**Side-arm transfer hoist for a zinc plating line**

**Who and why**
- Our customer builds small plating lines, about 20 a year, each with one hoist.
- One operator moves racks from tank to tank, and loads and walks on the aisle side.
- Middle price class: it must pay for itself in a small shop.

**What it must do**
- Carry 100 kg, frame and rack included, between 17 tanks in one row, 10.8 m from first to last centre.
- Travel at 18 m/min or more, lift at 8 m/min or more.
- Lift work that hangs 550 mm below the rims 100 mm clear of everything on them.
- Seat the frame on the tank locators every time.
- Sink no more than 5 mm at the tip of whatever carries the load.
- Include one work frame, which brings up to 1,000 A to the rack. No plating current may enter the hoist.

**What it must fit**
- Tanks: 1,460 mm across, rims 850 mm high.
- Locators: 618 mm either side of the tank's middle, 95 mm high, tapering 9° a side, 60 mm along the line; 70 mm across at the aisle, 50 mm at the rear. Their bases stand 6 mm above the rim.
- Current contact: round the rear locator, 8 mm above the rim.
- Rack hooks: for a bar 20 mm thick.
- Pipes behind the tanks: up to 960 mm above the floor.
- Exhaust duct: 400 mm wide, 105 kg, underside at 1,690 mm, centred 1,525 mm behind the tanks' middles. Our supports carry it.

**Limits**
- Headroom 2,800 mm; nothing hung from the roof.
- No posts or rails on the aisle side.
- Moving machine under 250 kg, for a small workshop lifter.
- Controls 1.0 to 1.5 m above the floor, at the aisle edge.

**Conditions**
- Wet, corrosive air; drives to IP55.
- 400 V three-phase, 1.1 kW of motors. The control cabinet is separate.
- An emergency stop must stop both motions and hold the load.

The designer's answer:

Positions are measured from the centre of the track across the tanks, and from the floor up.

**1. Reach from behind**

A bridge over the tanks needs a rail or posts in the aisle, and an overhead monorail needs the roof. Both are ruled out. So a trolley runs on a track behind the tanks and reaches over them with one arm. The load's centre is 1,035 mm from the rail.

The price is an overturning moment. The load gives 981 N × 1.035 m = 1.0 kN m, and the hoist's own overhang brings it to about 1.4 kN m.

**2. Two rails share the moment**

One rail would have to resist this in twist. Instead, rollers grip the top rail and two more press on a lower rail 0.96 m below them. Each rail then takes 1.4 / 0.96 = about 1.5 kN sideways.

- The top rail is a 50 × 100 × 4 tube under an 80 × 10 running strip. With 1.4 kN on each of two wheels 700 mm apart, a 2,050 mm span sees about 1.0 kN m / 27 cm³ = 37 MPa from the weight. The sideways push adds about 0.45 kN m / 18 cm³ = 25 MPa.
- Seven post frames carry the rails. Their bearers also carry the duct and the cable trough.
- The roller brackets reach 9 mm in under each edge of the strip, 2 mm below it, so the trolley cannot lift off.
- The mast's foot ends at 970 mm, 10 mm above the pipes.

**3. Lift the whole arm**

Work 550 mm below the rim has to rise 745 mm to pass 100 mm over the locators. The shoes must also drop clear below the frame, so the stroke is 900 mm, of which 842 mm lifts the load.

The arm rides on a carriage with four guide blocks on two size 20 profile rails. The load hangs 709 mm in front of the belt. With the arm's weight that makes about 0.85 kN m, or 2.9 kN over the 290 mm between blocks, shared by two. The blocks are rated at 17.8 kN.

Welded columns are not straight enough for such rails. Flats on the columns are therefore milled in one set-up after welding, and the blocks are pinned to the carriage so that each finds its own line.

**4. A belt, not a chain or screw**

A chain needs oil above the baths, and a screw would stand open to the fumes. Polyester webbing, 50 mm wide and rated at 30 kN, needs neither oil nor cover. Load and carriage pull 135 kg × 9.81 = 1.32 kN.

| Axis | Needed | Given |
|---|---|---|
| Lift | 1.32 kN × 0.063 m = 83 N m | 3.8 × 49 × 0.95 = 177 N m |
| Travel | 287 kg × 0.8 m/s² × 0.0625 m = 14 N m, plus rolling drag | 3.8 × 25 × 0.75 = 71 N m |

- Both motors are 0.55 kW. The lift motor stands on the trolley's deck, which keeps its weight off the mast.
- The drum sits straight on the gearbox shaft. The peak pull is 4.1 kN on the full coil and 4.7 kN on the smallest. That is close to the shaft's 5 kN rating, which its maker must confirm for a pull 33 mm from the shoulder.
- A helical gearbox does not hold a load, so the lift brake must: 10 N m × 49 = 490 N m at the drum.
- The travel brake is set to only 0.67 N m. A harder stop could tip the frame in its shoes.

**5. The arm**

The arm is a 50 × 50 × 4 tube. The outer half of the load bears on it 1,150 mm from its root. On its own it would sag 491 N × 1,150³ / (3 × 210,000 × 237,000) = 5.0 mm there, before guides and track give at all. A 12 mm plate brace above it stiffens the first 690 mm.

Three V-shaped shoes, one near the mast and two on a crosshead, take three trunnions on the frame. Three points always seat. The arm goes down beside the frame, drives in under the trunnions with at least 17 mm to spare, and lifts.

**6. Landing on the locators**

The frame's windows are 8 mm larger than the locators, whose taper lets them catch ±19 mm. Each station has a steel flag with a tip 20 mm wide, read by three inductive switches: slow, stop, slow. Stopping over the tip keeps the trolley within ±10 mm. An encoder would need a reference and would drift with wheel slip; flags are set once to the real tanks.

**7. Keeping the current out**

The work bar is 20 × 40 mm copper: 1,000 A / 800 mm² = 1.25 A/mm², and up to 1,000 / 440 = 2.3 beside its bolt holes. The frame's weight presses a copper seat onto the tank's contact. HDPE liners insulate the shoes, and their screws are PVDF, because a trunnion landing off centre can touch the heads. The rear window is narrower, so the frame seats one way round only.

**8. Cables and controls**

- A cable chain of 225 mm radius runs in an aluminium trough behind the rail. The feed plugs in at the middle post.
- The pendant hangs from an outrigger on the mast. On the carriage it would drop 900 mm with the arm, to 270 mm above the floor.
- The emergency stop and the final limits act through the cabinet's safety relay, which cuts the torque and closes both brakes.
- A slack belt bars lowering and travel.

**Making it, at 20 a year**

- *Posts, rails, columns, arm:* sawn S235 hollow section, welded and painted. Cuts stay square wherever the layout allows.
- *Plates and brackets:* laser-cut, some bent; threads are tapped in the plate to save nuts.
- *Shafts, drum, housings, rollers, pulley:* turned; each roller's tread and bearing seat are cut in one chucking, so that they are concentric.
- *Trough:* extruded. At 13.5 m a hoist, 270 m a year, it is the only piece with its own die.
- *Work frame:* copper and stainless steel, since it goes over every bath.
- *Bought:* gear motors, profile rails, bearings, treads, belt, switches, chain, pendant.

**Assembly and service**

1. Level and anchor the post frames; clamp the rails to a line and weld them on.
2. Fit the trough; slots in its brackets take up ±8 mm of post position.
3. Build the trolley with wheels and travel drive, set it on the rail, and bolt on the roller brackets.
4. Bolt the finished mast into the trolley's fork, shim it, set it plumb and pin it.
5. Pin the carriage to its guide blocks; fit the lift drive, belt, arm and outrigger.
6. Wire it, set the flags to the tanks, and test with 125 kg.

Rollers adjust on eccentric pins. Switches unplug.

**Check against the brief**

The model that follows still lacks the stiffer sections named under the weak spots. They hold up its release.

| Target | Verdict |
|---|---|
| 100 kg | Rail (37 + 25 = 62 of 235 MPa), guides, belt and motors hold by the sums above; the gearbox shaft, at 4.7 of 5 kN, awaits its maker's word; arm and welds to be tested |
| 17 tanks over 10.8 m | Met: 11.45 m of working travel |
| Travel 18 m/min | Met: 1,380 / 25 × π × 0.125 = 21.7 |
| Lift 8 m/min | Met: about 10 at the bottom, where the coil is smallest |
| Work 100 mm clear | Met: 197 mm, less the sag |
| Seating on locators | ±10 of ±19 mm; to be tested |
| Tip sinks 5 mm at most | **Missed**: estimated 6 to 7 mm against the floor, track included |
| 1,000 A, hoist insulated | Section and insulation provided; heating to be tested |
| Tanks, pipes, duct | Met: seats 10 and 8 mm thick lie level on the aisle base and the rear contact, or 2 mm lower at the rear in tanks without a contact; bar 20 mm thick for the hooks; duct at 1,690 mm, 105 / 7 = 15 kg a frame; only 10 mm over the pipes, less the rail's sag |
| Headroom 2,800 mm | Met: 2,525 mm |
| Clear aisle, free roof | Met: only the pendant and the end of its outrigger pass over the aisle edge |
| Moving mass 250 kg | Met by estimate: 187 kg, to be weighed |
| Controls 1.0 to 1.5 m | Met: 1.17 to 1.41 m |
| IP55, 400 V, 1.1 kW | Met: two motors of 0.55 kW, 400 V, IP55 |
| Wet, corrosive air | Not shown: most steel is painted or zinc-plated and the profile rails resist corrosion, but circlips and spring pins are only blackened and must change to stainless steel; the coatings must still be specified for the fumes and their life tested |
| Emergency stop | Provided; stopping to be tested with the cabinet |
| Middle price | Not costed: parts and labour must be priced, and the customer asked what a small shop can pay |

**Weak spots, and what must change**

- The sag comes from slender sections. Pick-up and clearances allow for it; a deeper arm would cost moving mass. To hold 5 mm, the posts, rails and arm need stiffer sections, to be sized from each one's share of the sag. On the track that costs only steel, and 63 kg of moving mass is in hand.
- The frame tips at about 1.3 m/s², and a frame that tips can fall. A travel brake of 1 N m would stop the loaded trolley at about 1.15, which is too close. The brake is therefore set to two thirds of that torque, for about 0.77 m/s²; the setting must be tested. From 0.36 m/s, with 60 ms for the brake to close, the trolley then stops in 0.36 × 0.06 + 0.36² / (2 × 0.77) = 0.11 m, within the 144 mm between final limit and buffer.
- The chain's sag depends on a stiffness that its maker has to confirm.
- Acetal rollers do not stand strong acid. Splashes must be rinsed off, but the fumes remain: before release, either the acetal's maker confirms it for them or the rollers change to a plastic that resists acid. The load hangs on the pulley, so that one is steel, like the drum, though acetal would save about 2 kg.

design.py (build123d, millimetres) builds the pieces and their assembly, and ends with product, the parts list, where each made piece names the folder of its shop programs. Its other words: bodies: what moves as one, the first standing still; joins: how the copies of a body hold; joints: a tree, each at 0 in the pose drawn; holds_by: the pair that keeps a setting, or hand, or load; loose: taken away before the rest moves; stops: copies that meet at the end of a range; couples: gears, screws, belts and cables; followers: pushed along until they touch; cables: drawn only; order: each copy with the way it comes from, and how far; show: about six seconds of the product at work; stands: false if it is held, hung or bolted down; mounted: what a wall, door or bench holds; slack: loose by nature, but captive; part_of: the larger machine; in_place: wound, tied or threaded where it sits; carries: the load of its use; yearly: how many are made in a year; spec: the ratings, loads, sizes and flows of such a product; drives: what moves each axis; tools: tool points with their payload; unit: two parts of one bought reducer or screw. Part 1 of 5:

FILE: design.py
"""Side-arm transfer hoist of a plating line, on its track. x: across the tanks, y: along the line, origin under the top rail."""

import math
from collections import namedtuple
from functools import cache

from build123d import *


X, Y, Z = Vector(1, 0, 0), Vector(0, 1, 0), Vector(0, 0, 1)
SIDES = (-1, 1)
UP = (Align.CENTER, Align.CENTER, Align.MIN)
Tube = namedtuple("Tube", "w h wall")  # cold-formed hollow section, corner radius 2 x wall
Fold = namedtuple("Fold", "base left right width t r")  # outside sizes of a bent L or U, and its inner radius
Drill = namedtuple("Drill", "at along d depth kind", defaults=["through"])  # through, tap, blind tap, ream, sink, deburr
Slot = namedtuple("Slot", "at along d depth reach")  # reach: from its middle to the centre of one end
Round = namedtuple("Round", "outer bore grooves", defaults=[(), ()])  # (diameter, z) outlines; grooves: (diameter, floor, z, width)

# ---- Standard parts
PITCH = {3: 0.5, 4: 0.7, 5: 0.8, 6: 1, 8: 1.25, 10: 1.5, 12: 1.75, 16: 1.5}  # M16 x 1.5: cable glands, EN 60423
CLEAR = {3: 3.4, 4: 4.5, 5: 5.5, 6: 6.6, 8: 9, 10: 11, 12: 13.5, 16: 18}
EDGE_BREAK = 0.3  # on open holes, and milled round long plates that a hand meets, whose edges are drawn square
END_BREAK = 0.2  # brushed onto the open ends of long sections
SINK = {5.5: 11.4, 6.6: 13.6, 9: 18.1}  # ISO 10642 heads
HEXAGON = {5: (8, 3.5, 4.7), 6: (10, 4, 5.2), 8: (13, 5.3, 6.8), 10: (16, 6.4, 8.4), 12: (18, 7.5, 10.8)}  # flats, head, nut
CIRCLIP = {15: (14.3, 1, 2.2, 3.6), 16: (15.2, 1, 2.2, 3.7), 25: (23.9, 1.2, 3, 4.4), 30: (28.6, 1.5, 3.5, 5), 35: (37, 1.5, 3.4, 5.4), 52: (55, 2, 4.7, 6.7)}  # DIN 471, from 35 DIN 472; groove, thickness, back, lug
BEARING = {6202: (15, 21.4, 35, 11), 6205: (25, 33.6, 52, 15)}  # bore, inner ring, outside, width
SHAFT_D, AXLE_D, AXLE_M, PIN_M = BEARING[6205][0], BEARING[6202][0], 12, 12  # seats, and the threads of pulley axle and roller pins
AXLE_HOLE, SHAFT_SEAT, PIN_SEAT = AXLE_D + 0.2, SHAFT_D + 0.01, AXLE_D + 0.01  # seats k6
KEY_W, KEY_H, KEY_L, KEY_SUNK, KEY_HUB = 8, 7, 40, 4, 3.3  # DIN 6885 A
BUFFER_D, BUFFER_H, HEAD_BUFFER_D, HEAD_BUFFER_H = 50, 30, 30, 10
DOWEL_D, DOWEL_L = 10, 20  # ISO 2338, ISO 8752
NUT_FLANGE = {5: (11.8, 1), 12: (26, 1.8)}  # DIN 6926, and the bolts of DIN 6921: diameter, thickness
FLANGE_HEAD = {5: 5.4}  # DIN 6921: height of the head with its flange
# The drive shaft's seal, DIN 3760
SHAFT_SEAL_D = 25  # shaft diameter
SHAFT_SEAL_OD = 40  # outer diameter, of the housing's bore
SHAFT_SEAL_W = 7  # width
SHAFT_SEAL_DUST = 1  # dust lips: 0 for type A, 1 for type AS
SWITCH_D, SWITCH_L, SWITCH_NUT, SWITCH_GAP = 18, 70, 4, 4  # M18 x 1 barrel, IEC 60947-5-2
LIMIT_W, LIMIT_H, LIMIT_L, LIMIT_GRIP, LIMIT_SCREWS = 31, 30, 68, 24, [(-20, s * 11) for s in SIDES]  # position switch EN 50047, measured from its shaft
LEVER_L, LEVER_SHAFT, LEVER_ROLLER, LEVER_Z, LEVER_SWING, LEVER_LEAN = 27, 8, 18, 42, 75, 45  # its contacts snap over at 30 degrees
DISTRIBUTOR_W, DISTRIBUTOR_H, DISTRIBUTOR_GRIP, PORT_PITCH, PLUG_M, PLUG_THREAD, PLUG_L = 54, 22, 15, 26, 12, 8, 38  # M12 x 1, IEC 61076-2-101
GLAND_H, GROMMET_HOLE, OUTLET_D, OUTLET_L = 23, 20, 14, 12

# ---- Track
RAIL_TOP, RAIL_START, SECTION, SECTIONS = 2035, -4200, 4350, 3
RAIL, STRIP_W, STRIP_T = Tube(50, 100, 4), 80, 10
RAIL_UNDER = RAIL_TOP - STRIP_T - RAIL.h
RAIL_END = RAIL_START + SECTIONS * SECTION
SECTION_Y = [RAIL_START + k * SECTION for k in range(SECTIONS)]
POST, POST_PITCH, REAR_POST_X, CAP_T = Tube(80, 80, 4), 2050, -370, 8
POST_Y = [-3625 + k * POST_PITCH for k in range(7)]
FEED_Y = POST_Y[3]
FOOT_L, FOOT_W, FOOT_T, ANCHORS, JACKS = 600, 180, 12, (540, 120), (420, 140)  # for M16 floor anchors, and M12 screws that level it until it is grouted
POST_L = RAIL_UNDER - CAP_T - FOOT_T
BEARER, BEARER_L, BEARER_TOP = Tube(50, 50, 5), 1150, 1690
REAR_POST_L = BEARER_TOP - BEARER.h - CAP_T - FOOT_T
LOW_RAIL, LOW_RAIL_Z = Tube(60, 80, 4), 1020
FLAG_BAR, FLAG_BAR_Z = Tube(20, 30, 2), 1852
FLAG, FLAG_Z, U_BOLT_SPAN, U_BOLT_L = Fold(150, 0, 70, 40, 4, 4), 1815, 35, 33
FLAG_TAPER, FLAG_SET = [(0, 10), (55, 10), (130, FLAG.width / 2)], 4  # the tip reads over +-10, where the locators catch +-19; slots set each flag's gap
CAM_X, CAM_FLAT, CAM_RISE, CAM_RAMP, CAM_T, CAM_LEAD = -76, 140, 30, 30, 6, 30  # a final limit opens 33 past the last flag, 144 before the buffer
STOP_W, STOP_H, STOP_T, STOP_BUFFER_Z = 100, 210, 12, 2095
STOP_Z = RAIL_UNDER - 10
CHAIN_W, CHAIN_H, CHAIN_LINK, CHAIN_BAR, CHAIN_PLAY = 73, 35, 8, 5, 4  # a gliding cable chain, 57 x 25 inside
CHAIN_R, CHAIN_PITCH, CHAIN_LINKS = 225, 46, 176  # the loop's top is level with the end on the tow arm
CHAIN_SAG, CHAIN_SLOPE, CHAIN_KNEE = 100, 5.5, 230  # the upper run as it hangs; further along the track it lies down in the trough and glides
TROUGH_H, TROUGH_T, TROUGH_X, TROUGH_GAP = 80, 3, -170, 2
TROUGH_W, TROUGH_L, TROUGH_FLOOR = CHAIN_W + CHAIN_PLAY + 2 * TROUGH_T, POST_PITCH - TROUGH_GAP, BEARER_TOP + TROUGH_T
TROUGH_R, TROUGH_LIP = 2, 6  # an extruded profile; its rims turn outward and end round, for hands and for the chain
SPLICE_Y = POST_Y  # the lengths meet on the bearers, from the first to the last
TROUGH_Y = [y + TROUGH_GAP / 2 for y in SPLICE_Y[:-1]]
CLEAT, CLEAT_STUDS, CLEAT_STUD_Z, CLEAT_SCREW = Fold(30, 70, 0, 185, 3, 3), (15, 80), 50, 18  # brackets outside the trough leave its inside smooth; two studs hold each end
CLEAT_SET = 8  # a slot in each foot takes up how far a post stands off its pitch
WALL_PITCH, WALL_HOLE_Z = 205, 27
OVERHANG_L = 6 * WALL_PITCH - TROUGH_GAP  # carries the chain's loop beyond the first bearer
GLIDE_W, GLIDE_PITCH, GLIDE_SCREWS = 12, 4 * WALL_PITCH, 3 * WALL_PITCH  # beyond the chain's fixed end, bars carry the upper run at the height of the lower
GLIDE_L, GLIDE_Y = GLIDE_PITCH - 4, [FEED_Y + (k + 0.5) * GLIDE_PITCH for k in range((SPLICE_Y[-1] - FEED_Y) // GLIDE_PITCH)]
SOCKET_Z, SOCKET_SCREWS, SOCKET_PAD_T, EARTH_AT, EARTH_X, LUG_L = 1450, 100, 8, (100, 14), -100, 20
CHAIN_END_L, CHAIN_SCREWS, CHAIN_FIX_Y = 60, 40, FEED_Y - 40
INLET_D, INLET_Y = 45, FEED_Y + 76  # the cables rise between the glide bars and stay 12 under the upper run

# ---- Trolley
BODY_X, SIDE_T, BODY_Y, NOSE_Y, DECK_Y = 60, 10, 585, 430, 240  # half sizes
BODY_UNDER, NOSE_TOP, SLOPE_FOOT, DECK_Z = RAIL_TOP + 10, 2140, 2170, 2235
INNER_X = BODY_X - SIDE_T
END_T, COVER_T, DECK_W, DECK_T = 8, 4, 170, 12
DECK_TOP = DECK_Z + DECK_T
BULKHEAD_H, BULKHEADS = NOSE_TOP - BODY_UNDER, [(178, DECK_Z), (455, NOSE_TOP)]  # y and top
SLOPE = math.degrees(math.atan2(DECK_Z - SLOPE_FOOT, NOSE_Y - DECK_Y))
WHEEL_COVER, COVER_LIP, COVER_SCREWS = Fold(208, 24, 0, 2 * BODY_X, 2, 2), 12, (35, 165)  # screws measured up the slope
BEAM, FLANGE_W, FLANGE_H, FLANGE_T, FLANGE_BOLTS = Tube(80, 80, 4), 80, 170, 10, (36, 126)
BEAM_Z = DECK_Z - BEAM.h / 2
WHEEL_D, WHEEL_W, HUB_D, WHEEL_Y, SEAT_D = 125, 50, 105, 350, 30
AXLE_Z = RAIL_TOP + WHEEL_D / 2  # the hoist's weight presses each tread on the strip with about 1 kN; they are drawn round
SPIGOT_D, SPIGOT_L, HOUSING_D, HOUSING_T, HOUSING_PCD, BEARING_X, BEARING_FLOAT = 62, 23, 98, 10, 80, 44, 2
HOOK_GAP = 2  # the guide cheeks' toes run clear under the rolled and painted strip
GUIDE_Y, GUIDE_GAP, GUIDE_T, SHELF_T, SHELF_Z, GUIDE_TOP, GUIDE_HOOK = 480, 60, 6, 10, 1950, 2112, RAIL_TOP - STRIP_T - HOOK_GAP
GUIDE_IN, GUIDE_OUT, GUIDE_BOLT_Z = 31, 125, (2062, 2095)
GUARD_T, GUARD_LAP, GUARD_SCREWS = 3, 4, 30
ROLLER_D, ROLLER_W, ROLLER_OFF, PIN_COLLAR = 56, 27, 5, 13
PIN_THROW = 1.5  # turning a pin sets its roller to the rail by this much either way
GUIDE_X = RAIL.w / 2 + ROLLER_D / 2
TOW, TOW_L, TOW_Y = Tube(40, 40, 5), 150, 560
TOW_Z = NOSE_TOP - TOW.h / 2
READER_X, READER_PITCH, READER_Z, READER_T = -BODY_X - TOW.w / 2, 180, 1878, 6
HANGER_L = NOSE_TOP - TOW.h - READER_Z - READER_T
LIMIT_Y = 400  # the travel's final limits hang under the reader bar
STRAP_W, STRAP_T, STRAP_HEAD, STRAP_Y = 4.8, 1.3, 8, (-360, -90, 90, 360)  # cable ties keep the leads on the reader bar's rear edge, above the flags and the trough
BUNDLE_D, BUNDLE_EDGE = 9, READER_X - TOW.w / 2
BUNDLE_Z = READER_Z + BUNDLE_D / 2
PANEL_W, PANEL_H, PANEL_T, PANEL_Y, PANEL_Z = 150, 130, 6, -185, 2135
SENSOR_PORTS, LIMIT_PORTS = 8, 4
DISTRIBUTOR_AT = {SENSOR_PORTS: (0, -33), LIMIT_PORTS: (-PORT_PITCH / 2, 33)}  # on their panel
BOX_W, BOX_L, BOX_H, BOX_WALL, BOX_LID, BOX_X, BOX_Y, BOX_SCREWS = 80, 76, 58, 4, 12, -8, -550, 60
BOX_Z = NOSE_TOP + COVER_T
BOX_ENTRIES = [((0, -BOX_L / 2, 34), -Y), ((-16, BOX_L / 2, 34), Y)]
TERMINALS, TERMINAL_PITCH = 12, 4.2

# ---- Drives: 0.55 kW, 1380 rpm, 3.8 N m
MOTOR_D, MOTOR_L, COWL_Z, MOTOR_FLANGE, MOTOR_SHAFT = 138, 335, -185, 120, 15
MOTOR_ENTRY = (48, 94, -145)
LIFT_BRAKE_D, TRAVEL_BRAKE_D = 102, 76  # 10 N m, and 1 N m set to 0.67, which stops the loaded trolley at 0.77 m/s2, where the frame tips at 1.3
WORM_RATIO, WORM_CENTRES, WORM_X, WORM_HALF, WORM_HUB, WORM_INPUT, WORM_PCD, WORM_SPIGOT = 25, 50, -138, 43, 46, 80, 85, 70  # size 050 worm reducer
TORQUE_T, TORQUE_EYE = 6, (-105, -36)
REDUCER_PLAY = 1.5  # the torque arm locates the reducer along its shaft; the circlip stands clear of the hub and only keeps it on
BOSS_L = -WORM_X - WORM_HALF - TORQUE_T - BODY_X
STAGE, STAGE_CENTRES, GEAR_H, GEAR_Y, GEAR_CASE, GEAR_FOOT, GEAR_BOLTS = 7, 42, 90, -175, 120, 14, (136, 90)  # two helical stages of 7:1
DRUM_Z = DECK_TOP + GEAR_H
DRUM_D, DRUM_FLANGE, DRUM_GAP, DRUM_FLAT, COIL_D = 100, 140, 54, 38, 124  # 2.3 dead turns stay on
DRUM_FACE, DRUM_CAP_D, DRUM_CAP_T, OUTPUT_L, OUTPUT_TAP = DRUM_GAP / 2 + 6, 44, 6, 50, 22  # the drum hangs on the gearbox's shaft alone, drawn against its shoulder
GEAR_L = -DRUM_FACE - GEAR_Y
CLAMP_W, CLAMP_T, CLAMP_SCREWS = 20, 8, 26
BELT_W, BELT_T = 50, 2.5

# ---- Mast
COLUMN, COLUMN_X, COLUMN_Y, COLUMN_Z, COLUMN_L = Tube(80, 40, 5), 225, 110, 980, 1430
MAST_FRONT, MAST_SIDE, HEAD_Z = COLUMN_X + COLUMN.w / 2, COLUMN_Y + COLUMN.h / 2, COLUMN_Z + COLUMN_L
BEAM_L = MAST_FRONT - BODY_X
SHIM_T, MAST_DOWELS = 2, 160  # the fork is welded wide; shims are picked to fill it, and dowels are reamed once the mast is plumb
FORK_Y = MAST_SIDE + SHIM_T
MAST_SLEEVE, PAD_SLEEVE = (20, 3), (14, 2.5)  # tube and wall
TIE_T, TIE_H, TIE_L, PLATE_T, BUFFER_X, HEAD_BUFFER_X = 12, 80, 2 * MAST_SIDE - 4 * COLUMN.wall, 10, 310, 315
TIE_X = COLUMN_X - (COLUMN.w + TIE_T) / 2  # across the backs of the columns
FOOT_ROLLER_X, FOOT_ROLLER_Y, FOOT_SHELF_Z, FOOT_SHELF_L = POST.w / 2 + LOW_RAIL.w + ROLLER_D / 2, 62, 1036, 164
WAY_Z, WAY_L, WAY_W, WAY_H, WAY_SINK = 1020, 1360, 20, 17.5, 8.5  # size 20 profile rail, ISO 12090
WAY_SCREW_Z = [WAY_Z + 20 + 60 * k for k in range(23)]
BED_W, BED_STOCK, BED_T, BED_EDGE = 30, 12, 8, 2  # a flat on each column; both seats and reference edges are milled in one set-up after welding
WAY_X = MAST_FRONT + BED_T
EAR_L, EAR_H, EAR_T, EAR_TIP = 72, 30, 25, 5  # the head stops
EAR_Z = HEAD_Z + PLATE_T - EAR_H
BLOCK_H, BLOCK_W, BLOCK_L, BLOCK_SCREWS = 30, 44, 77.5, (36, 32)
PULLEY_X, PULLEY_Z, PULLEY_D, PULLEY_FLANGE, PULLEY_W, CHEEK_Y, CHEEK_T, SPACER_D = 285, 2475, 80, 100, 66, 36, 8, 20
BELT_X = PULLEY_X + PULLEY_D / 2 + BELT_T / 2
SLOTTED, SLOTTED_X, SLOTTED_SCREWS, SLOTTED_FOOT, SWITCH_Y = Fold(44, 22, 0, 195, 3, 3), 232, 176, 15, 155
SLOTTED_Z = (2003, 1201)
STROKE, VANE_Z = 900, 2045
MAST_SWITCHES = [VANE_Z, 1962, 1257, VANE_Z - STROKE]  # up stop, up slow, down slow, down stop; the vane's edge trips each 18 early, for the ramp
SWITCH_FACE_X = 251
VANE_X = SWITCH_FACE_X + SWITCH_GAP
OVER_X, OVER_Z = VANE_X - LEVER_ROLLER / 2 - LEVER_L / 2, 2072  # the lift's final limit opens 17 above the top position
BELT_CLIMB = math.degrees(math.atan2(PULLEY_Z - DRUM_Z, PULLEY_X) - math.asin((COIL_D - PULLEY_D) / 2 / math.hypot(PULLEY_Z - DRUM_Z, PULLEY_X)))
SLACK_X, SLACK_T = 135, 6  # the taut belt holds a sprung lever over; a slack one is lifted by it
SLACK_Z = DRUM_Z + SLACK_X * math.tan(math.radians(BELT_CLIMB)) + ((COIL_D - LEVER_ROLLER) / 2 - LEVER_L * math.sin(math.radians(LEVER_LEAN - BELT_CLIMB))) / math.cos(math.radians(BELT_CLIMB))
GROMMET_X, GROMMET_Z = 208, (*sorted(SLOTTED_Z), 2320)
BOOM, BOOM_Z, BOOM_KINK, BOOM_L, BOOM_DROOP = Tube(35, 35, 3), 2362, 430, 1080, 5.5
PAD_W, PAD_H, PAD_T, PAD_BOLTS = 70, 92, 12, (40, 66)
BOOM_START, BOOM_Y = COLUMN_X - PAD_W / 2, 205
TIP, TIP_START, TIP_Z, STUB_X, PENDANT_X, EYE_W, EYE_H = Tube(25, 25, 2), 1458, 2186, 1477, 1775, 30, 35
STUB_L = BOOM_Z - (STUB_X - BOOM_KINK) * math.tan(math.radians(BOOM_DROOP)) - BOOM.h / 2 / math.cos(math.radians(BOOM_DROOP)) - TIP_Z - TIP.h / 2
TIP_L = PENDANT_X - EYE_W / 2 - TIP_START
PENDANT_Z, PENDANT_D, PENDANT_W, PENDANT_H, SLEEVE_H = 1173, 60, 72, 235, 95

# ---- Carriage and arm
CARRIAGE_Z, CARRIAGE_FRONT, PIN_X, PIN_Z, PIN_D = 1939, 366, 320, (1995, 2285), 16
CHANNEL = Fold(56, 62, 70, 427, 4, 4)  # the inner flange clears the gooseneck punch
CHANNEL_IN = COLUMN_Y - CHANNEL.base / 2
OVERRUN = 45  # the carriage rises this far past its top position before the head stops, passing into its sides, meet the upper caps
PIN_HEAD_D, PIN_HEAD_T, PIN_PCD = 36, 4, 26
KNUCKLE_W, KNUCKLE_H, KNUCKLE_L = 50, 40, 45
ROOT_Z, ROOT_W, ROOT_H, ROOT_T, WEB_T, ROOT_BOLTS, DOWEL_Z = 2187, 250, 274, 8, 12, (124, 220), 40
ROOT_X = CARRIAGE_FRONT + ROOT_T
LEDGE_Z, LEDGE_L, LEDGE_W = 2265, 56, 100
SHACKLE, SHACKLE_PIN, SPRING_H = Fold(70, 62, 62, 50, 8, 12), 42, 25  # 120 MPa at the drive's peak pull
ANCHOR_Z = LEDGE_Z + WEB_T + SHACKLE_PIN
EYE_TAIL = 60
VANE = Fold(75, 40, 0, 30, 4, 4)
ARM, ARM_Z, LOAD_X, PICK_X, PICK_Y = Tube(50, 50, 4), 2160, 1035, 420, 155
PICK, ARM_TOP, ARM_UNDER = Tube(60, 40, 3), ARM_Z + ARM.h / 2, ARM_Z - ARM.h / 2
ARM_L, CROSS_L = LOAD_X + PICK_X - ARM.w / 2 - ROOT_X, 2 * PICK_Y - PICK.h
BRACE_T, BRACE_RISE, BRACE_H, BRACE_RUN = 12, 85, 36, 520
BRACE_SLOPE = math.degrees(math.atan2(BRACE_RISE, BRACE_RUN))
RIB_T, RIB_L, RIB_Z = 6, 75, (2143, 2171)
SHOE_LEG, SHOE_T, SHOE_L, SHOE_Z, LINER_LEG, LINER_T, LINER_L = 50, 5, 120, 1975, 45, 5, 55
PICK_FOOT = SHOE_Z + SHOE_T * math.sqrt(2) + PICK.h / 2
ARCH_T, ARCH_H, ARCH_BOLTS = 4, 120, (18, 48)  # bolts: below its upper edge

# ---- The plating plant that the hoist serves
RIM, TANK_X, LOCATOR_X, LOCATOR_H, WIDE, NARROW, COLLAR_Z, TANK_UNDER = 850, 730, 618, 95, 800, 600, 680, 150
LOCATOR_W, LOCATOR_L, LOCATOR_PLAY = {-1: 50, 1: 70}, 60, 8  # the rear locator is the narrower, so that a frame seats one way round only
BASE_LAP, BASE_T, SADDLE_T, SADDLE_W, BUSBAR_L = 11, 6, 8, 140, 560
WIDE_Y, NARROW_Y, DARK_Y = [-2700, -1900, 1900, 2700, 4700, 6700], [-3400, 0, 600, 1200, 3400, 5400, 6000, 7400], [-1200, -600, 4000]
STATIONS = sorted(WIDE_Y + NARROW_Y + DARK_Y)
END_Y = (STATIONS[0], RAIL_END - (STATIONS[0] - RAIL_START))  # the ends of the working travel
FLAG_Y = STATIONS + [END_Y[0] + READER_PITCH, END_Y[1] - 2 * READER_PITCH, END_Y[1]]  # two readers see flags at once only at the ends: neighbours at home, the outer two at the far end
LIVE_Y = [STATIONS[0], 1900, 2700, 3400, 5400, 6000]  # tanks that work with current
LID_X, LID_T, HOOD_W, HOOD_H = 570, 8, 230, 62
DUCT_X, DUCT_W, DUCT_H, HOSE_X, HOSE_D, DAMPER_L = -490, 400, 370, -400, 160, 160
RETURN_D, RETURN_X, RETURN_Y, RETURN_Z = 75, 25, 355, (910, 480)  # a tank's circulation pipe, which the mast's foot passes over
HOSE_Y = [-2600, -1360, -825, 190, 1400, 2900, 3600, 4200, 6200]

# ---- Work frame, at the first station
BAR_W, BAR_H, SEAT_T, HORN_X, HORN_T, TRUNNION_D, TRUNNION_L, TRUNNION_Z = 20, 40, 10, 526, 8, 25, 66, 1165  # the shoes pass 17 under the trunnions where the down stop trips
BAR_L, BAR_TOP, CONTACT_T = 2 * LID_X, RIM + BASE_T + SEAT_T + BAR_H, BASE_T + SEAT_T - SADDLE_T
SOLE_L, SOLE_W, SOLE_BOLTS, SOLE_X = 70, 80, 44, HORN_X + HORN_T / 2
HORN_RISE = TRUNNION_Z - BAR_TOP - HORN_T
PICK_UP = TRUNNION_Z - SHOE_Z - (SHOE_T + LINER_T + TRUNNION_D / 2) * math.sqrt(2)  # the lift at which the shoes take the frame


def grid(across, along):
    return [(i * across / 2, j * along / 2) for i in SIDES for j in SIDES]


def ring(pcd):
    return grid(pcd / math.sqrt(2), pcd / math.sqrt(2))


def ports(count):
    """The sockets of a distributor, upper row first."""
    return [(PORT_PITCH * (k + 0.5 - count / 4), s * PORT_PITCH / 2) for s in SIDES for k in range(count // 2)]


def distributor_end(count):
    return PORT_PITCH * count / 4 + 18


def distributor_screws(count):
    return [(s * (distributor_end(count) - 10), 0) for s in SIDES]


def groove(d, z, way=1):
    """The groove of a circlip that bears at z and lies toward way."""
    floor, t = CIRCLIP[d][:2]
    return d, floor, z if way > 0 else z - t - 0.1, t + 0.1


# ---- Drilled holes, in each piece's coordinates
FOOT_HOLES = [Drill((u, v, FOOT_T), -Z, 12, FOOT_T, "tap") for u, v in grid(*JACKS)]
FOOT_VENTS = [Drill((s * REAR_POST_X / 2, 0, FOOT_T), -Z, CLEAR[6], FOOT_T) for s in SIDES]  # of the closed posts
BEARER_HOLES = [Drill((0, BEARER.h / 2, BEARER_L + POST.w / 2 + TROUGH_X + s * (TROUGH_W / 2 + CLEAT_SCREW)), -Y, 5, BEARER.wall, "tap") for s in SIDES]
SOCKET_HOLES = [Drill((u, v, SOCKET_PAD_T), -Z, 5, SOCKET_PAD_T, "tap") for u, v in ((-SOCKET_SCREWS / 2, 0), (SOCKET_SCREWS / 2, 0), EARTH_AT)]
STUD_Y = sorted(y + s * far for y in SPLICE_Y for s in SIDES for far in CLEAT_STUDS if y + s * far < SPLICE_Y[-1])
STUD_HOLES = [Drill((s * TROUGH_W / 2, far - TROUGH_GAP / 2, CLEAT_STUD_Z), -s * X, 5, TROUGH_T) for s in SIDES for far in CLEAT_STUDS]
WALL_HOLES = [Drill((s * TROUGH_W / 2, WALL_PITCH * (k + 0.5) - TROUGH_GAP / 2, WALL_HOLE_Z), -s * X, CLEAR[6], TROUGH_T, "deburr") for s in SIDES for k in range(POST_PITCH // WALL_PITCH)]
OVERHANG_HOLES = STUD_HOLES + [hole for hole in WALL_HOLES if hole.at[1] < OVERHANG_L]
TROUGH_HOLES = STUD_HOLES + [hole._replace(at=(hole.at[0], TROUGH_L - hole.at[1], CLEAT_STUD_Z)) for hole in STUD_HOLES] + WALL_HOLES
TROUGH_HOLES += [Drill((s * CHAIN_SCREWS / 2, CHAIN_FIX_Y - TROUGH_Y[2], 0), Z, CLEAR[5], TROUGH_T) for s in SIDES]  # away from the feed, these and the inlet are drains
TROUGH_HOLES += [Drill((0, INLET_Y - TROUGH_Y[3], 0), Z, INLET_D, TROUGH_T, "deburr")]
CLEAT_HOLES = [Drill((0, s * far, CLEAT_STUD_Z), X, CLEAR[5], CLEAT.t) for s in SIDES for far in CLEAT_STUDS]
CLEAT_SLOTS = [Slot((CLEAT_SCREW, 0, 0), Z, CLEAR[5], CLEAT.t, CLEAT_SET * Y)]
GLIDE_HOLES = [Drill((-GLIDE_W / 2, WALL_HOLE_Z - TROUGH_T, (GLIDE_L + s * GLIDE_SCREWS) / 2), X, 3.6, GLIDE_W) for s in SIDES]
STOP_HOLES = [Drill((0, STOP_BUFFER_Z - STOP_Z, STOP_T), -Z, 10, STOP_T, "tap")]
SIDE_HOLES = [Drill((s * WHEEL_Y + u, v, SIDE_T), -Z, 8, SIDE_T, "tap") for s in SIDES for u, v in ring(HOUSING_PCD)]
SIDE_HOLES += [Drill((s * GUIDE_Y, z - AXLE_Z, SIDE_T), -Z, 8, SIDE_T, "tap") for s in SIDES for z in GUIDE_BOLT_Z]
UP_SLOPE = [(s, Vector(s * NOSE_Y, SLOPE_FOOT - AXLE_Z, SIDE_T / 2), (X * -s).rotate(Axis.Z, -s * SLOPE)) for s in SIDES]
COVER_TAPS = [Drill(tuple(foot + way * far), way.rotate(Axis.Z, s * 90), 4, 10, "blind tap") for s, foot, way in UP_SLOPE for far in COVER_SCREWS]
COVER_HOLES = [Drill((COVER_LIP + far, s * (BODY_X - SIDE_T / 2), 0), Z, CLEAR[4], WHEEL_COVER.t) for far in COVER_SCREWS for s in SIDES]
GEAR_FEET = [(u, GEAR_CASE / 2 + 3 + v) for u, v in grid(*GEAR_BOLTS)]
DECK_HOLES = [Drill((u, GEAR_Y + v, DECK_T), -Z, 8, DECK_T, "tap") for u, v in GEAR_FEET]
NOSE_HOLES = [Drill((BOX_X + s * BOX_SCREWS / 2, BOX_Y + NOSE_Y, COVER_T), -Z, 4, COVER_T, "tap") for s in SIDES]
PANEL_HOLES = [Drill((x + u, y + v, PANEL_T), -Z, 4, PANEL_T, "tap") for count, (x, y) in DISTRIBUTOR_AT.items() for u, v in distributor_screws(count)]
READER_HOLES = [Drill((v, s * (LIMIT_Y - u), READER_T), -Z, 4, READER_T, "tap") for s in SIDES for u, v in LIMIT_SCREWS]
TOW_HOLES = [Drill((0, TOW.h / 2, TOW_L + BODY_X + TROUGH_X + s * CHAIN_SCREWS / 2), -Y, 5, TOW.wall, "tap") for s in SIDES]
TOW_HOLES += [Drill((0, TOW.h / 2, TOW_L + BODY_X + EARTH_X), -Y, 5, TOW.wall, "tap")]
HOUSING_HOLES = [Drill((u, v, HOUSING_T), -Z, CLEAR[8], HOUSING_T) for u, v in ring(HOUSING_PCD)]
JACKING_HOLES = [Drill((s * HOUSING_PCD / 2, 0, HOUSING_T), -Z, 8, HOUSING_T, "tap") for s in SIDES]  # two of its own bolts push the housing off
SHELF_HOLES = [Drill((0, PIN_THROW, SHELF_T), -Z, PIN_M + 0.1, SHELF_T)]
SHELF_HOLES += [Drill((GUIDE_OUT - GUIDE_X, s * GUARD_SCREWS / 2, SHELF_T / 2), -X, 5, 10, "blind tap") for s in SIDES]
GUIDE_BACK_HOLES = [Drill((0, z - GUIDE_HOOK, SHELF_T), -Z, CLEAR[8], SHELF_T) for z in GUIDE_BOLT_Z]
FOOT_SHELF_HOLES = [Drill((0, s * FOOT_ROLLER_Y - PIN_THROW, SHELF_T), -Z, PIN_M + 0.1, SHELF_T) for s in SIDES]
DRUM_HOLES = [Drill((0, DRUM_FLAT, s * CLAMP_SCREWS / 2), -Y, 6, 13, "blind tap") for s in SIDES]
CLAMP_HOLES = [Drill((0, CLAMP_T / 2, (BELT_W + s * CLAMP_SCREWS) / 2), -Y, CLEAR[6], CLAMP_T, "sink") for s in SIDES]
BED_HOLES = [Drill((0, BED_T, z - WAY_Z), -Y, 5, BED_T, "tap") for z in WAY_SCREW_Z]
COLUMN_HOLES = [Drill((u, -COLUMN.h / 2, BEAM_Z - COLUMN_Z + v), Y, MAST_SLEEVE[0] + 0.2, COLUMN.h) for u, v in grid(*FLANGE_BOLTS)]
NEAR_COLUMN_HOLES = COLUMN_HOLES + [Drill((GROMMET_X - COLUMN_X, -COLUMN.h / 2, z - COLUMN_Z), Y, GROMMET_HOLE, COLUMN.wall) for z in GROMMET_Z]
FAR_COLUMN_HOLES = COLUMN_HOLES + [Drill((u, -COLUMN.h / 2, BOOM_Z - COLUMN_Z + v), Y, PAD_SLEEVE[0] + 0.2, COLUMN.h) for u, v in grid(*PAD_BOLTS)]
WAY_HOLES = [Drill((COLUMN.w / 2, 0, z - COLUMN_Z), -X, 5, COLUMN.wall, "tap") for z in WAY_SCREW_Z]  # in line with those of the rail bed
NEAR_MAST_HOLES, FAR_MAST_HOLES = [WAY_HOLES + [Drill((0, s * COLUMN.h / 2, BEAM_Z - COLUMN_Z + k * MAST_DOWELS / 2), -s * Y, DOWEL_D, COLUMN.wall, "ream") for k in SIDES] for s in SIDES]
NEAR_MAST_HOLES += [Drill((SLOTTED_X + SLOTTED_FOOT - COLUMN_X, -COLUMN.h / 2, z - COLUMN_Z + s * SLOTTED_SCREWS / 2), Y, 5, COLUMN.wall, "tap") for z in SLOTTED_Z for s in SIDES]
FAR_MAST_HOLES += [Drill((OVER_X - COLUMN_X + u, COLUMN.h / 2, OVER_Z - COLUMN_Z + v), -Y, 4, COLUMN.wall, "tap") for u, v in LIMIT_SCREWS]
FLANGE_HOLES = [Drill((0, s * MAST_DOWELS / 2, FLANGE_T), -Z, DOWEL_D, FLANGE_T, "ream") for s in SIDES]
SLOTTED_HOLES = [Drill((0, s * SLOTTED_SCREWS / 2, SLOTTED_FOOT), X, CLEAR[5], SLOTTED.t) for s in SIDES]
SWITCH_SLOTS = [Slot((SWITCH_Y - MAST_SIDE, s * 45, 0), Z, SWITCH_D + 0.5, SLOTTED.t, 24 * Y) for s in SIDES]
SLACK_HOLES = [Drill((SLACK_X - COLUMN_X + v, SLACK_Z - HEAD_Z + u, SLACK_T), -Z, 4, SLACK_T, "tap") for u, v in LIMIT_SCREWS]
EAR_HOLES = [Drill((HEAD_BUFFER_X - MAST_FRONT, 0, EAR_T / 2), Y, 8, 18, "tap")]
BUFFER_HOLES = [Drill((BUFFER_X - COLUMN_X, 0, PLATE_T), -Z, 10, PLATE_T, "tap")]
CHEEK_HOLES = [Drill((0, 0, CHEEK_T), -Z, SPACER_D, CHEEK_T, "ream")]
PAD_HOLES = [Drill((u, v, PAD_T), -Z, CLEAR[8], PAD_T) for u, v in grid(*PAD_BOLTS)]
EYE_HOLES = [Drill((0, 0, EYE_H), -Z, 16, EYE_H, "tap")]
KNUCKLE_HOLES = [Drill((u, KNUCKLE_H / 2, KNUCKLE_L / 2 + v), -Y, CLEAR[5], KNUCKLE_H) for u, v in grid(*BLOCK_SCREWS)]
KNUCKLE_HOLES += [Drill((0, PIN_X - WAY_X - BLOCK_H - KNUCKLE_H / 2, KNUCKLE_L), -Z, PIN_D, KNUCKLE_L, "ream")]
NEAR_PIN_HOLES, FAR_PIN_HOLES = [[Drill((0, s * (CARRIAGE_Z + CHANNEL.width / 2 - z), CARRIAGE_FRONT - PIN_X), X, PIN_D, CHANNEL.base, "ream") for z in PIN_Z] for s in SIDES]
NEAR_PIN_TAPS, FAR_PIN_TAPS = [[Drill((CHANNEL.base, pin.at[1] + u, pin.at[2] + v), -X, 3, CHANNEL.t, "tap") for pin in pins for u, v in ring(PIN_PCD)] for pins in (NEAR_PIN_HOLES, FAR_PIN_HOLES)]
PIN_HEAD_HOLES = [Drill((u, v, -PIN_HEAD_T), Z, CLEAR[3], PIN_HEAD_T) for u, v in ring(PIN_PCD)]
TORQUE_HOLES = [Drill((u, v, TORQUE_T), -Z, CLEAR[8], TORQUE_T) for u, v in ring(WORM_PCD)]
SHACKLE_HOLES = [Drill((0, 0, SHACKLE_PIN), X, PIN_D, SHACKLE.base, "ream"), Drill((SHACKLE.base / 2, 0, 0), Z, 12.5, SHACKLE.t)]
FLAG_SLOTS = [Slot((FLAG.base, 0, FLAG_BAR_Z - FLAG_Z + s * U_BOLT_SPAN / 2), -X, CLEAR[5], FLAG.t, FLAG_SET * Z) for s in SIDES]
DOWELS = [(s * ROOT_BOLTS[0] / 2, DOWEL_Z) for s in SIDES]
WEB_HOLES = [Drill((u, v, WEB_T), -Z, 12, WEB_T, "tap") for u, v in grid(*ROOT_BOLTS)] + [Drill((u, v, WEB_T), -Z, DOWEL_D, WEB_T, "ream") for u, v in DOWELS]
ROOT_HOLES = [Drill((u, v, ROOT_T), -Z, DOWEL_D + 0.1, ROOT_T) for u, v in DOWELS]
PICK_HOLES = [Drill((PICK.w / 2, 0, ARM_TOP - drop - PICK_FOOT - COVER_T), -X, 5, PICK.wall, "tap") for drop in ARCH_BOLTS]
LINER_SCREW = (SHOE_LEG - 12, SHOE_L - LINER_L / 2)
SHOE_HOLES = [Drill((LINER_SCREW[0], 0, LINER_SCREW[1]), Y, 5, SHOE_T, "tap"), Drill((0, *LINER_SCREW), X, 5, SHOE_T, "tap")]
LINER_HOLES = [Drill((LINER_SCREW[0] - SHOE_T, LINER_T, LINER_L / 2), -Y, CLEAR[5], LINER_T, "sink"), Drill((LINER_T, LINER_SCREW[0] - SHOE_T, LINER_L / 2), -X, CLEAR[5], LINER_T, "sink")]
BAR_HOLES = [Drill((0, BAR_H / 2, BAR_L / 2 + u + v), -Y, CLEAR[8], BAR_H) for u, v in grid(2 * SOLE_X, SOLE_BOLTS)]
HORN_HOLES = [Drill((s * 0.7 * PICK_Y, 0.7 * HORN_RISE, HORN_T), -Z, CLEAR[6], HORN_T) for s in SIDES]  # they hold the outer horn on the mill and in the passivating bath
SOLE_HOLES = [Drill((s * SOLE_BOLTS / 2, 0, HORN_T), -Z, CLEAR[8], HORN_T) for s in SIDES]
SEAT_HOLES, CONTACT_HOLES = [[Drill((SOLE_X - LOCATOR_X + s * SOLE_BOLTS / 2, 0, 0), Z, CLEAR[8], t, "sink") for s in SIDES] for t in (SEAT_T, CONTACT_T)]

# ---- Turned outlines
ACETAL_SEAT = BEARING[6202][2] - 0.08  # bearing 6202, pressed in
ROLLER_SEAT, PIN_CLIP = PIN_COLLAR - ROLLER_OFF, PIN_COLLAR + BEARING[6202][3]
ROLLER = Round([(ROLLER_D - 2, 0), (ROLLER_D, 1), (ROLLER_D, ROLLER_W - 1), (ROLLER_D - 2, ROLLER_W)], [(30, 0), (30, ROLLER_SEAT), (ACETAL_SEAT, ROLLER_SEAT), (ACETAL_SEAT, ROLLER_W - 0.5), (36, ROLLER_W)],
               [(ACETAL_SEAT, *groove(35, PIN_CLIP - ROLLER_OFF)[1:])])
PIN_END, PIN_STUD, PIN_THREAD, PIN_SLOT = PIN_CLIP + 4, -28, -8, 2
ROLLER_PIN = Round([(21, 0), (21, PIN_COLLAR), (PIN_SEAT, PIN_COLLAR), (PIN_SEAT, PIN_END - 0.5), (AXLE_D - 1, PIN_END)], grooves=[groove(AXLE_D, PIN_CLIP)])
ROLLER_STUD = Round([(PIN_M - 2.4, PIN_STUD), (PIN_M, PIN_STUD + 1.2), (PIN_M, 0)])
WHEEL_HUB = Round([(HUB_D - 2, 0), (HUB_D, 1), (HUB_D, WHEEL_W - 1), (HUB_D - 2, WHEEL_W)], [(SEAT_D + 2, 0), (SEAT_D, 1), (SEAT_D, WHEEL_W - 1), (SEAT_D + 2, WHEEL_W)])
SHAFT_END, TAIL_END, DRIVE_END, BEARING_OUT = BEARING_X + 17, BEARING_X + 19, WORM_X - WORM_HUB - 6, BEARING_X + BEARING[6205][3]
SHAFT = [(SHAFT_SEAT, -BEARING_X), (SEAT_D - 1, -BEARING_X), (SEAT_D - 0.03, 0.5 - BEARING_X), (SEAT_D - 0.03, WHEEL_W / 2), (37, WHEEL_W / 2), (37, BEARING_X - 4), (31, BEARING_X - 4), (31, BEARING_X), (SHAFT_SEAT, BEARING_X), (SHAFT_SEAT, SHAFT_END - 1), (SHAFT_D - 2, SHAFT_END)]
IDLE_SHAFT = Round([(SHAFT_D - 2, -TAIL_END), (SHAFT_SEAT, 1 - TAIL_END), *SHAFT], grooves=[groove(SEAT_D, -WHEEL_W / 2, -1), groove(SHAFT_D, -BEARING_OUT, -1)])
DRIVE_SHAFT = Round([(SHAFT_D - 2, DRIVE_END), (SHAFT_D - 0.03, DRIVE_END + 1), (SHAFT_D - 0.03, -TAIL_END), (SHAFT_SEAT, 1 - TAIL_END), *SHAFT], grooves=[*IDLE_SHAFT.grooves, groove(SHAFT_D, WORM_X - WORM_HUB - REDUCER_PLAY, -1)])
HOUSING_IN, HOUSING_STEP, HOUSING_FLOOR, HOUSING_BORE = BEARING_X - BODY_X, BEARING_OUT - BODY_X, 4, BEARING[6205][2] + 0.02  # bearing 6205, H7
HOUSING_MOUTH = [(54, -SPIGOT_L), (HOUSING_BORE, 1 - SPIGOT_L)]
HOUSING_OUTER = [(SPIGOT_D - 2, -SPIGOT_L), (SPIGOT_D - 0.05, 1 - SPIGOT_L), (SPIGOT_D - 0.05, 0), (HOUSING_D, 0), (HOUSING_D, HOUSING_T - 1), (HOUSING_D - 2, HOUSING_T)]
HOUSING = Round(HOUSING_OUTER, [*HOUSING_MOUTH, (HOUSING_BORE, HOUSING_STEP + BEARING_FLOAT), (45, HOUSING_STEP + BEARING_FLOAT), (45, HOUSING_FLOOR), (0, HOUSING_FLOOR)])  # the front bearing floats
OPEN_HOUSING = Round(HOUSING_OUTER, [*HOUSING_MOUTH, (HOUSING_BORE, HOUSING_STEP), (SHAFT_SEAL_OD, HOUSING_STEP), (SHAFT_SEAL_OD, HOUSING_T - 1), (SHAFT_SEAL_OD + 0.7, HOUSING_T)],
                     [(HOUSING_BORE, *groove(52, HOUSING_IN, -1)[1:])])  # the rear bearing locates the shaft
TORQUE_BOSS = Round([(24, 0), (24, BOSS_L - 0.5), (23, BOSS_L)], [(10, 0), (10, BOSS_L)])
DRUM = Round([(DRUM_FLANGE - 2, -DRUM_FACE), (DRUM_FLANGE, 1 - DRUM_FACE), (DRUM_FLANGE, DRUM_FACE - 1), (DRUM_FLANGE - 2, DRUM_FACE)],
             [(SHAFT_D + 2, -DRUM_FACE), (SHAFT_D, 1 - DRUM_FACE), (SHAFT_D, DRUM_FACE - 1), (SHAFT_D + 2, DRUM_FACE)], [(DRUM_FLANGE, DRUM_D, -DRUM_GAP / 2, DRUM_GAP)])
PULLEY_SEAT, PULLEY_BORE = PULLEY_W / 2 - BEARING[6202][3], BEARING[6202][2] - 0.02  # bearing 6202, N7
PULLEY = Round([(PULLEY_FLANGE - 2, -PULLEY_W / 2), (PULLEY_FLANGE, 1 - PULLEY_W / 2), (PULLEY_FLANGE, PULLEY_W / 2 - 1), (PULLEY_FLANGE - 2, PULLEY_W / 2)],
               [(36, -PULLEY_W / 2), (PULLEY_BORE, 0.5 - PULLEY_W / 2), (PULLEY_BORE, -PULLEY_SEAT), (30, -PULLEY_SEAT), (30, PULLEY_SEAT), (PULLEY_BORE, PULLEY_SEAT), (PULLEY_BORE, PULLEY_W / 2 - 0.5), (36, PULLEY_W / 2)],
               [(PULLEY_FLANGE, PULLEY_D, -DRUM_GAP / 2, DRUM_GAP)])
AXLE_GRIP = 2 * (CHEEK_Y + CHEEK_T)
AXLE_END, AXLE_SHOULDER = AXLE_GRIP + 20, (AXLE_GRIP - PULLEY_W) / 2  # the shoulder passes the near cheek and clamps the bearings to the far one
AXLE_NECK, AXLE_THREAD = AXLE_GRIP - 5, AXLE_GRIP - 2  # the thread runs on into the far cheek, so the nut can draw up
PULLEY_AXLE = Round([(22, -7), (24, -6), (24, -2), (SPACER_D - 0.05, -2), (SPACER_D - 0.05, AXLE_SHOULDER - 0.5), (SPACER_D - 1, AXLE_SHOULDER), (AXLE_D - 0.02, AXLE_SHOULDER),
                     (AXLE_D - 0.02, AXLE_NECK - 0.5), (AXLE_D - 1, AXLE_NECK), (AXLE_M, AXLE_NECK), (AXLE_M, AXLE_END - 1.2), (AXLE_M - 2.4, AXLE_END)])
SPACER_NOSE, SPACER_END = PULLEY_W / 2 - CHEEK_Y, CHEEK_T - 0.5

SHORT_SPACER = Round([(SPACER_D, SPACER_NOSE), (SPACER_D, -2), (24, -2), (24, 0), (SPACER_D + 0.05, 0), (SPACER_D + 0.05, SPACER_END - 0.5), (SPACER_D - 1, SPACER_END)], [(AXLE_HOLE, SPACER_NOSE), (AXLE_HOLE, SPACER_END)])
LONG_SPACER = Round([(SPACER_D, 0), (SPACER_D, 2 * PULLEY_SEAT)], [(AXLE_HOLE, 0), (AXLE_HOLE, 2 * PULLEY_SEAT)])
PIN_HEAD, PIN_NECK, PIN_SHANK = [(PIN_HEAD_D - 2, -PIN_HEAD_T), (PIN_HEAD_D, 1 - PIN_HEAD_T), (PIN_HEAD_D, 0)], PIN_D + 0.04, PIN_D - 0.04
KNUCKLE_PIN = Round([*PIN_HEAD, (PIN_SHANK, 0), (PIN_SHANK, CHANNEL.base + 1), (PIN_D - 2, CHANNEL.base + 2)])
ANCHOR_PIN = Round([*PIN_HEAD, (PIN_NECK, 0), (PIN_NECK, SHACKLE.t - 1), (PIN_SHANK, SHACKLE.t - 0.5), (PIN_SHANK, SHACKLE.base + 4), (PIN_D - 2, SHACKLE.base + 5)], grooves=[groove(PIN_D, SHACKLE.base + 0.4)])


# ---- Features that many pieces share
def drills(holes):
    """What the holes take away; threads at their major diameter."""
    cutters = []
    for at, along, d, depth, kind in holes:
        wide = SINK[d] if kind == "sink" else d + 2 * EDGE_BREAK
        mouth = [(wide / 2, 0), (d / 2, (wide - d) / 2)] if kind in ("sink", "deburr") else [(d / 2, 0)]
        floor = [(d / 2, depth), (0, depth)]
        if kind == "blind tap":
            core, deep = (d - PITCH[d]) / 2, depth + 3 * PITCH[d]
            floor = [(d / 2, depth), (core, depth), (core, deep), (0, deep + 0.6 * core)]
        with BuildPart() as cutter:
            with BuildSketch(Plane.XZ):
                Polygon((0, 0), *mouth, *floor, align=None)
            revolve(axis=Axis.Z)
        cutters.append(Plane(at, z_dir=along).location * cutter.part)
    return cutters


def slots(windows):
    cutters = []
    for at, along, d, depth, reach in windows:
        with BuildPart() as cutter:
            with BuildSketch(Plane(at, x_dir=reach, z_dir=along)):
                SlotCenterToCenter(2 * reach.length, d)
            extrude(amount=depth)
        cutters.append(cutter.part)
    return cutters


def end_edges(part, axis):
    faces = part.faces().sort_by(axis)
    return faces[0].edges() + faces[-1].edges()


def hollow(size, length, holes=(), start=0, end=0):
    """A length of hollow section along z; start and end bevel the saw cuts about x."""
    with BuildPart() as tube:
        with BuildSketch(Plane.XY.offset(-size.h)):
            RectangleRounded(size.w, size.h, 2 * size.wall)
            RectangleRounded(size.w - 2 * size.wall, size.h - 2 * size.wall, size.wall, mode=Mode.SUBTRACT)
        extrude(amount=length + 2 * size.h)
        split(bisect_by=Plane.XY.rotated((start, 0, 0)), keep=Keep.TOP)
        split(bisect_by=Plane((0, 0, length), z_dir=Z.rotate(Axis.X, end)), keep=Keep.BOTTOM)
        if holes:
            add(drills(holes), mode=Mode.SUBTRACT)
    return tube.part


def flat_bar(w, h, length, holes=()):
    with BuildPart() as bar:
        Box(w, h, length, align=UP)
        if holes:
            add(drills(holes), mode=Mode.SUBTRACT)
    return bar.part


def angle_bar(leg, t, length, holes):
    with BuildPart() as bar:
        with BuildSketch():
            Polygon((0, 0), (leg, 0), (leg, t), (t, t), (t, leg), (0, leg), align=None)
        extrude(amount=length)
        add(drills(holes), mode=Mode.SUBTRACT)
    return bar.part


def plain_plate(w, h, t, corner=2, holes=()):
    with BuildPart() as plate:
        with BuildSketch():
            RectangleRounded(w, h, corner)
        extrude(amount=t)
        if holes:
            add(drills(holes), mode=Mode.SUBTRACT)
    return plate.part


def folded(size, holes=(), windows=()):
    """The base lies on z = 0 from x = 0; the flanges stand up at its ends."""
    base, left, right, width, t, r = size
    with BuildPart() as sheet:
        with BuildSketch(Plane.XZ) as section:
            Rectangle(base, t, align=Align.MIN)
            for x, height in ((0, left), (base - t, right)):
                if height:
                    with Locations((x, 0)):
                        Rectangle(t, height, align=Align.MIN)
            for outer, inner, height in ((0, t, left), (base, base - t, right)):
                if height:
                    fillet(section.vertices().sort_by_distance((inner, t, 0))[0], r)
                    fillet(section.vertices().sort_by_distance((outer, 0, 0))[0], r + t)
        extrude(amount=width / 2, both=True)
        if holes or windows:
            add(drills(holes) + slots(windows), mode=Mode.SUBTRACT)
    return sheet.part


def turned(shape):
    """A Round about z, with its grooves."""
    (_, low), (_, high) = shape.outer[0], shape.outer[-1]
    bore = list(shape.bore) or [(0, low)]
    if bore[-1][1] < high:
        bore.append((0, high))
    with BuildPart() as body:
        with BuildSketch(Plane.XZ):
            Polygon(*[(d / 2, z) for d, z in [*shape.outer, *reversed(bore)]], align=None)
            for d, floor, z, width in shape.grooves:
                with Locations((d / 2, z)):
                    Rectangle(abs(d - floor), width, align=(Align.CENTER, Align.MIN), mode=Mode.SUBTRACT)
        revolve(axis=Axis.Z)
    return body.part


def disc(d, low, high, bore=0):
    return turned(Round([(d, low), (d, high)], [(bore, low), (bore, high)]))


def key_seat(d, z):
    """A key's room in a shaft of diameter d, on its +x side."""
    with BuildPart() as seat:
        with BuildSketch(Plane((d / 2 - KEY_SUNK, 0, z), x_dir=Z, z_dir=X)):
            SlotOverall(KEY_L, KEY_W)
        extrude(amount=KEY_H)
    return seat.part


def keyway(d, low, high):
    with BuildPart() as way:
        with Locations((0, 0, low)):
            Box(d / 2 + KEY_HUB, KEY_W, high - low, align=(Align.MIN, Align.CENTER, Align.MIN))
    return way.part


def hexagon(flats, height, bore=0):
    edge = min(0.05 * flats, height / 4)
    with BuildPart() as body:
        add(turned(Round([(flats, 0), (1.16 * flats, edge), (1.16 * flats, height - edge), (flats, height)], [(bore, 0), (bore, height)])))
        with BuildSketch():
            RegularPolygon(flats / 2, 6, major_radius=False)
        extrude(amount=height, mode=Mode.INTERSECT)
    return body.part


# ---- Track
def make_post_foot():
    with BuildPart() as foot:
        with BuildSketch():
            RectangleRounded(FOOT_L, FOOT_W, 10)
            with Locations(grid(*ANCHORS)):
                Circle(CLEAR[16] / 2, mode=Mode.SUBTRACT)
        extrude(amount=FOOT_T)
        add(drills(FOOT_HOLES + FOOT_VENTS), mode=Mode.SUBTRACT)
    return foot.part


def make_post():
    return hollow(POST, POST_L)


def make_rear_post():
    return hollow(POST, REAR_POST_L)


def make_socket_pad():
    return plain_plate(230, 56, SOCKET_PAD_T, 5, SOCKET_HOLES)


def make_post_cap():
    return plain_plate(POST.w, POST.h, CAP_T, 2 * POST.wall)


def make_bearer():
    return hollow(BEARER, BEARER_L, BEARER_HOLES)


def make_top_rail():
    return hollow(RAIL, SECTION)


def make_running_strip():
    return flat_bar(STRIP_W, STRIP_T, SECTION)


def make_lower_rail():
    return hollow(LOW_RAIL, SECTION)


def make_flag_bar():
    return hollow(FLAG_BAR, SECTION)


def make_station_flag():
    with BuildPart() as flag:
        add(folded(FLAG, windows=FLAG_SLOTS))
        with BuildSketch():
            Polygon(*FLAG_TAPER, (0, FLAG.width / 2), align=None)
            mirror(about=Plane.XZ)
        extrude(amount=FLAG.t, mode=Mode.SUBTRACT)
    return flag.part


def make_limit_cam():
    """Origin where its ramp meets the flat, which holds the switch open as far as the buffer."""
    back, ramp = POST.w / 2 + FLAG_BAR.w - CAM_X, CAM_RISE / math.tan(math.radians(CAM_RAMP))
    with BuildPart() as cam:
        with BuildSketch() as outline:
            Polygon((0, 0), (0, -CAM_FLAT), (back, -CAM_FLAT), (back, ramp), (CAM_RISE, ramp), align=None)
            fillet(outline.vertices(), 4)
        extrude(amount=CAM_T)
    return cam.part


def make_end_stop():
    with BuildPart() as stop:
        with BuildSketch():
            RectangleRounded(STOP_W, STOP_H, 8, align=(Align.CENTER, Align.MIN))
        extrude(amount=STOP_T)
        add(drills(STOP_HOLES), mode=Mode.SUBTRACT)
    return stop.part


def trough_profile():
    wall, rim = (TROUGH_W - TROUGH_T) / 2, TROUGH_H - TROUGH_T / 2
    half = [(wall + TROUGH_LIP, rim), (wall, rim), (wall, TROUGH_T / 2)]
    with BuildSketch(Plane.XZ) as profile:
        with BuildLine():
            FilletPolyline(*[(s * x, z) for s in (1, -1) for x, z in half[::s]], radius=TROUGH_R + TROUGH_T / 2)
            offset(amount=TROUGH_T / 2)
        make_face()
    return profile.sketch


def make_chain_trough(length=TROUGH_L, holes=TROUGH_HOLES):
    with BuildPart() as trough:
        extrude(trough_profile(), amount=length, dir=Y)
        chamfer(end_edges(trough, Axis.Y), END_BREAK)
        add(drills(holes), mode=Mode.SUBTRACT)
    return trough.part


def make_trough_overhang():
    return make_chain_trough(OVERHANG_L, OVERHANG_HOLES)


def make_trough_bracket():
    return folded(CLEAT, CLEAT_HOLES, CLEAT_SLOTS)


def make_glide_bar():
    with BuildPart() as bar:
        with BuildSketch() as section:
            Rectangle(GLIDE_W, CHAIN_H, align=(Align.CENTER, Align.MIN))
            chamfer(section.vertices().group_by(Axis.Y)[0], TROUGH_R)
        extrude(amount=GLIDE_L)
        add(drills(GLIDE_HOLES), mode=Mode.SUBTRACT)
    return bar.part


# ---- Trolley
def make_trolley_side():
    """Origin midway between the wheel axles."""
    half = [(BODY_Y, BODY_UNDER), (BODY_Y, NOSE_TOP), (NOSE_Y, NOSE_TOP), (NOSE_Y, SLOPE_FOOT), (DECK_Y, DECK_Z)]
    with BuildPart() as side:
        with BuildSketch():
            Polygon(*[(s * y, z - AXLE_Z) for s in (1, -1) for y, z in half[::s]], align=None)
            with Locations((-WHEEL_Y, 0), (WHEEL_Y, 0)):
                Circle(SPIGOT_D / 2, mode=Mode.SUBTRACT)
        extrude(amount=SIDE_T)
        add(drills(SIDE_HOLES + COVER_TAPS), mode=Mode.SUBTRACT)
    return side.part


def make_trolley_end():
    return plain_plate(2 * BODY_X, BOX_Z - BODY_UNDER, END_T)


def make_bulkhead():  # ties the sides together behind a guide bracket or mast beam
    return plain_plate(2 * INNER_X, BULKHEAD_H, END_T, 6)
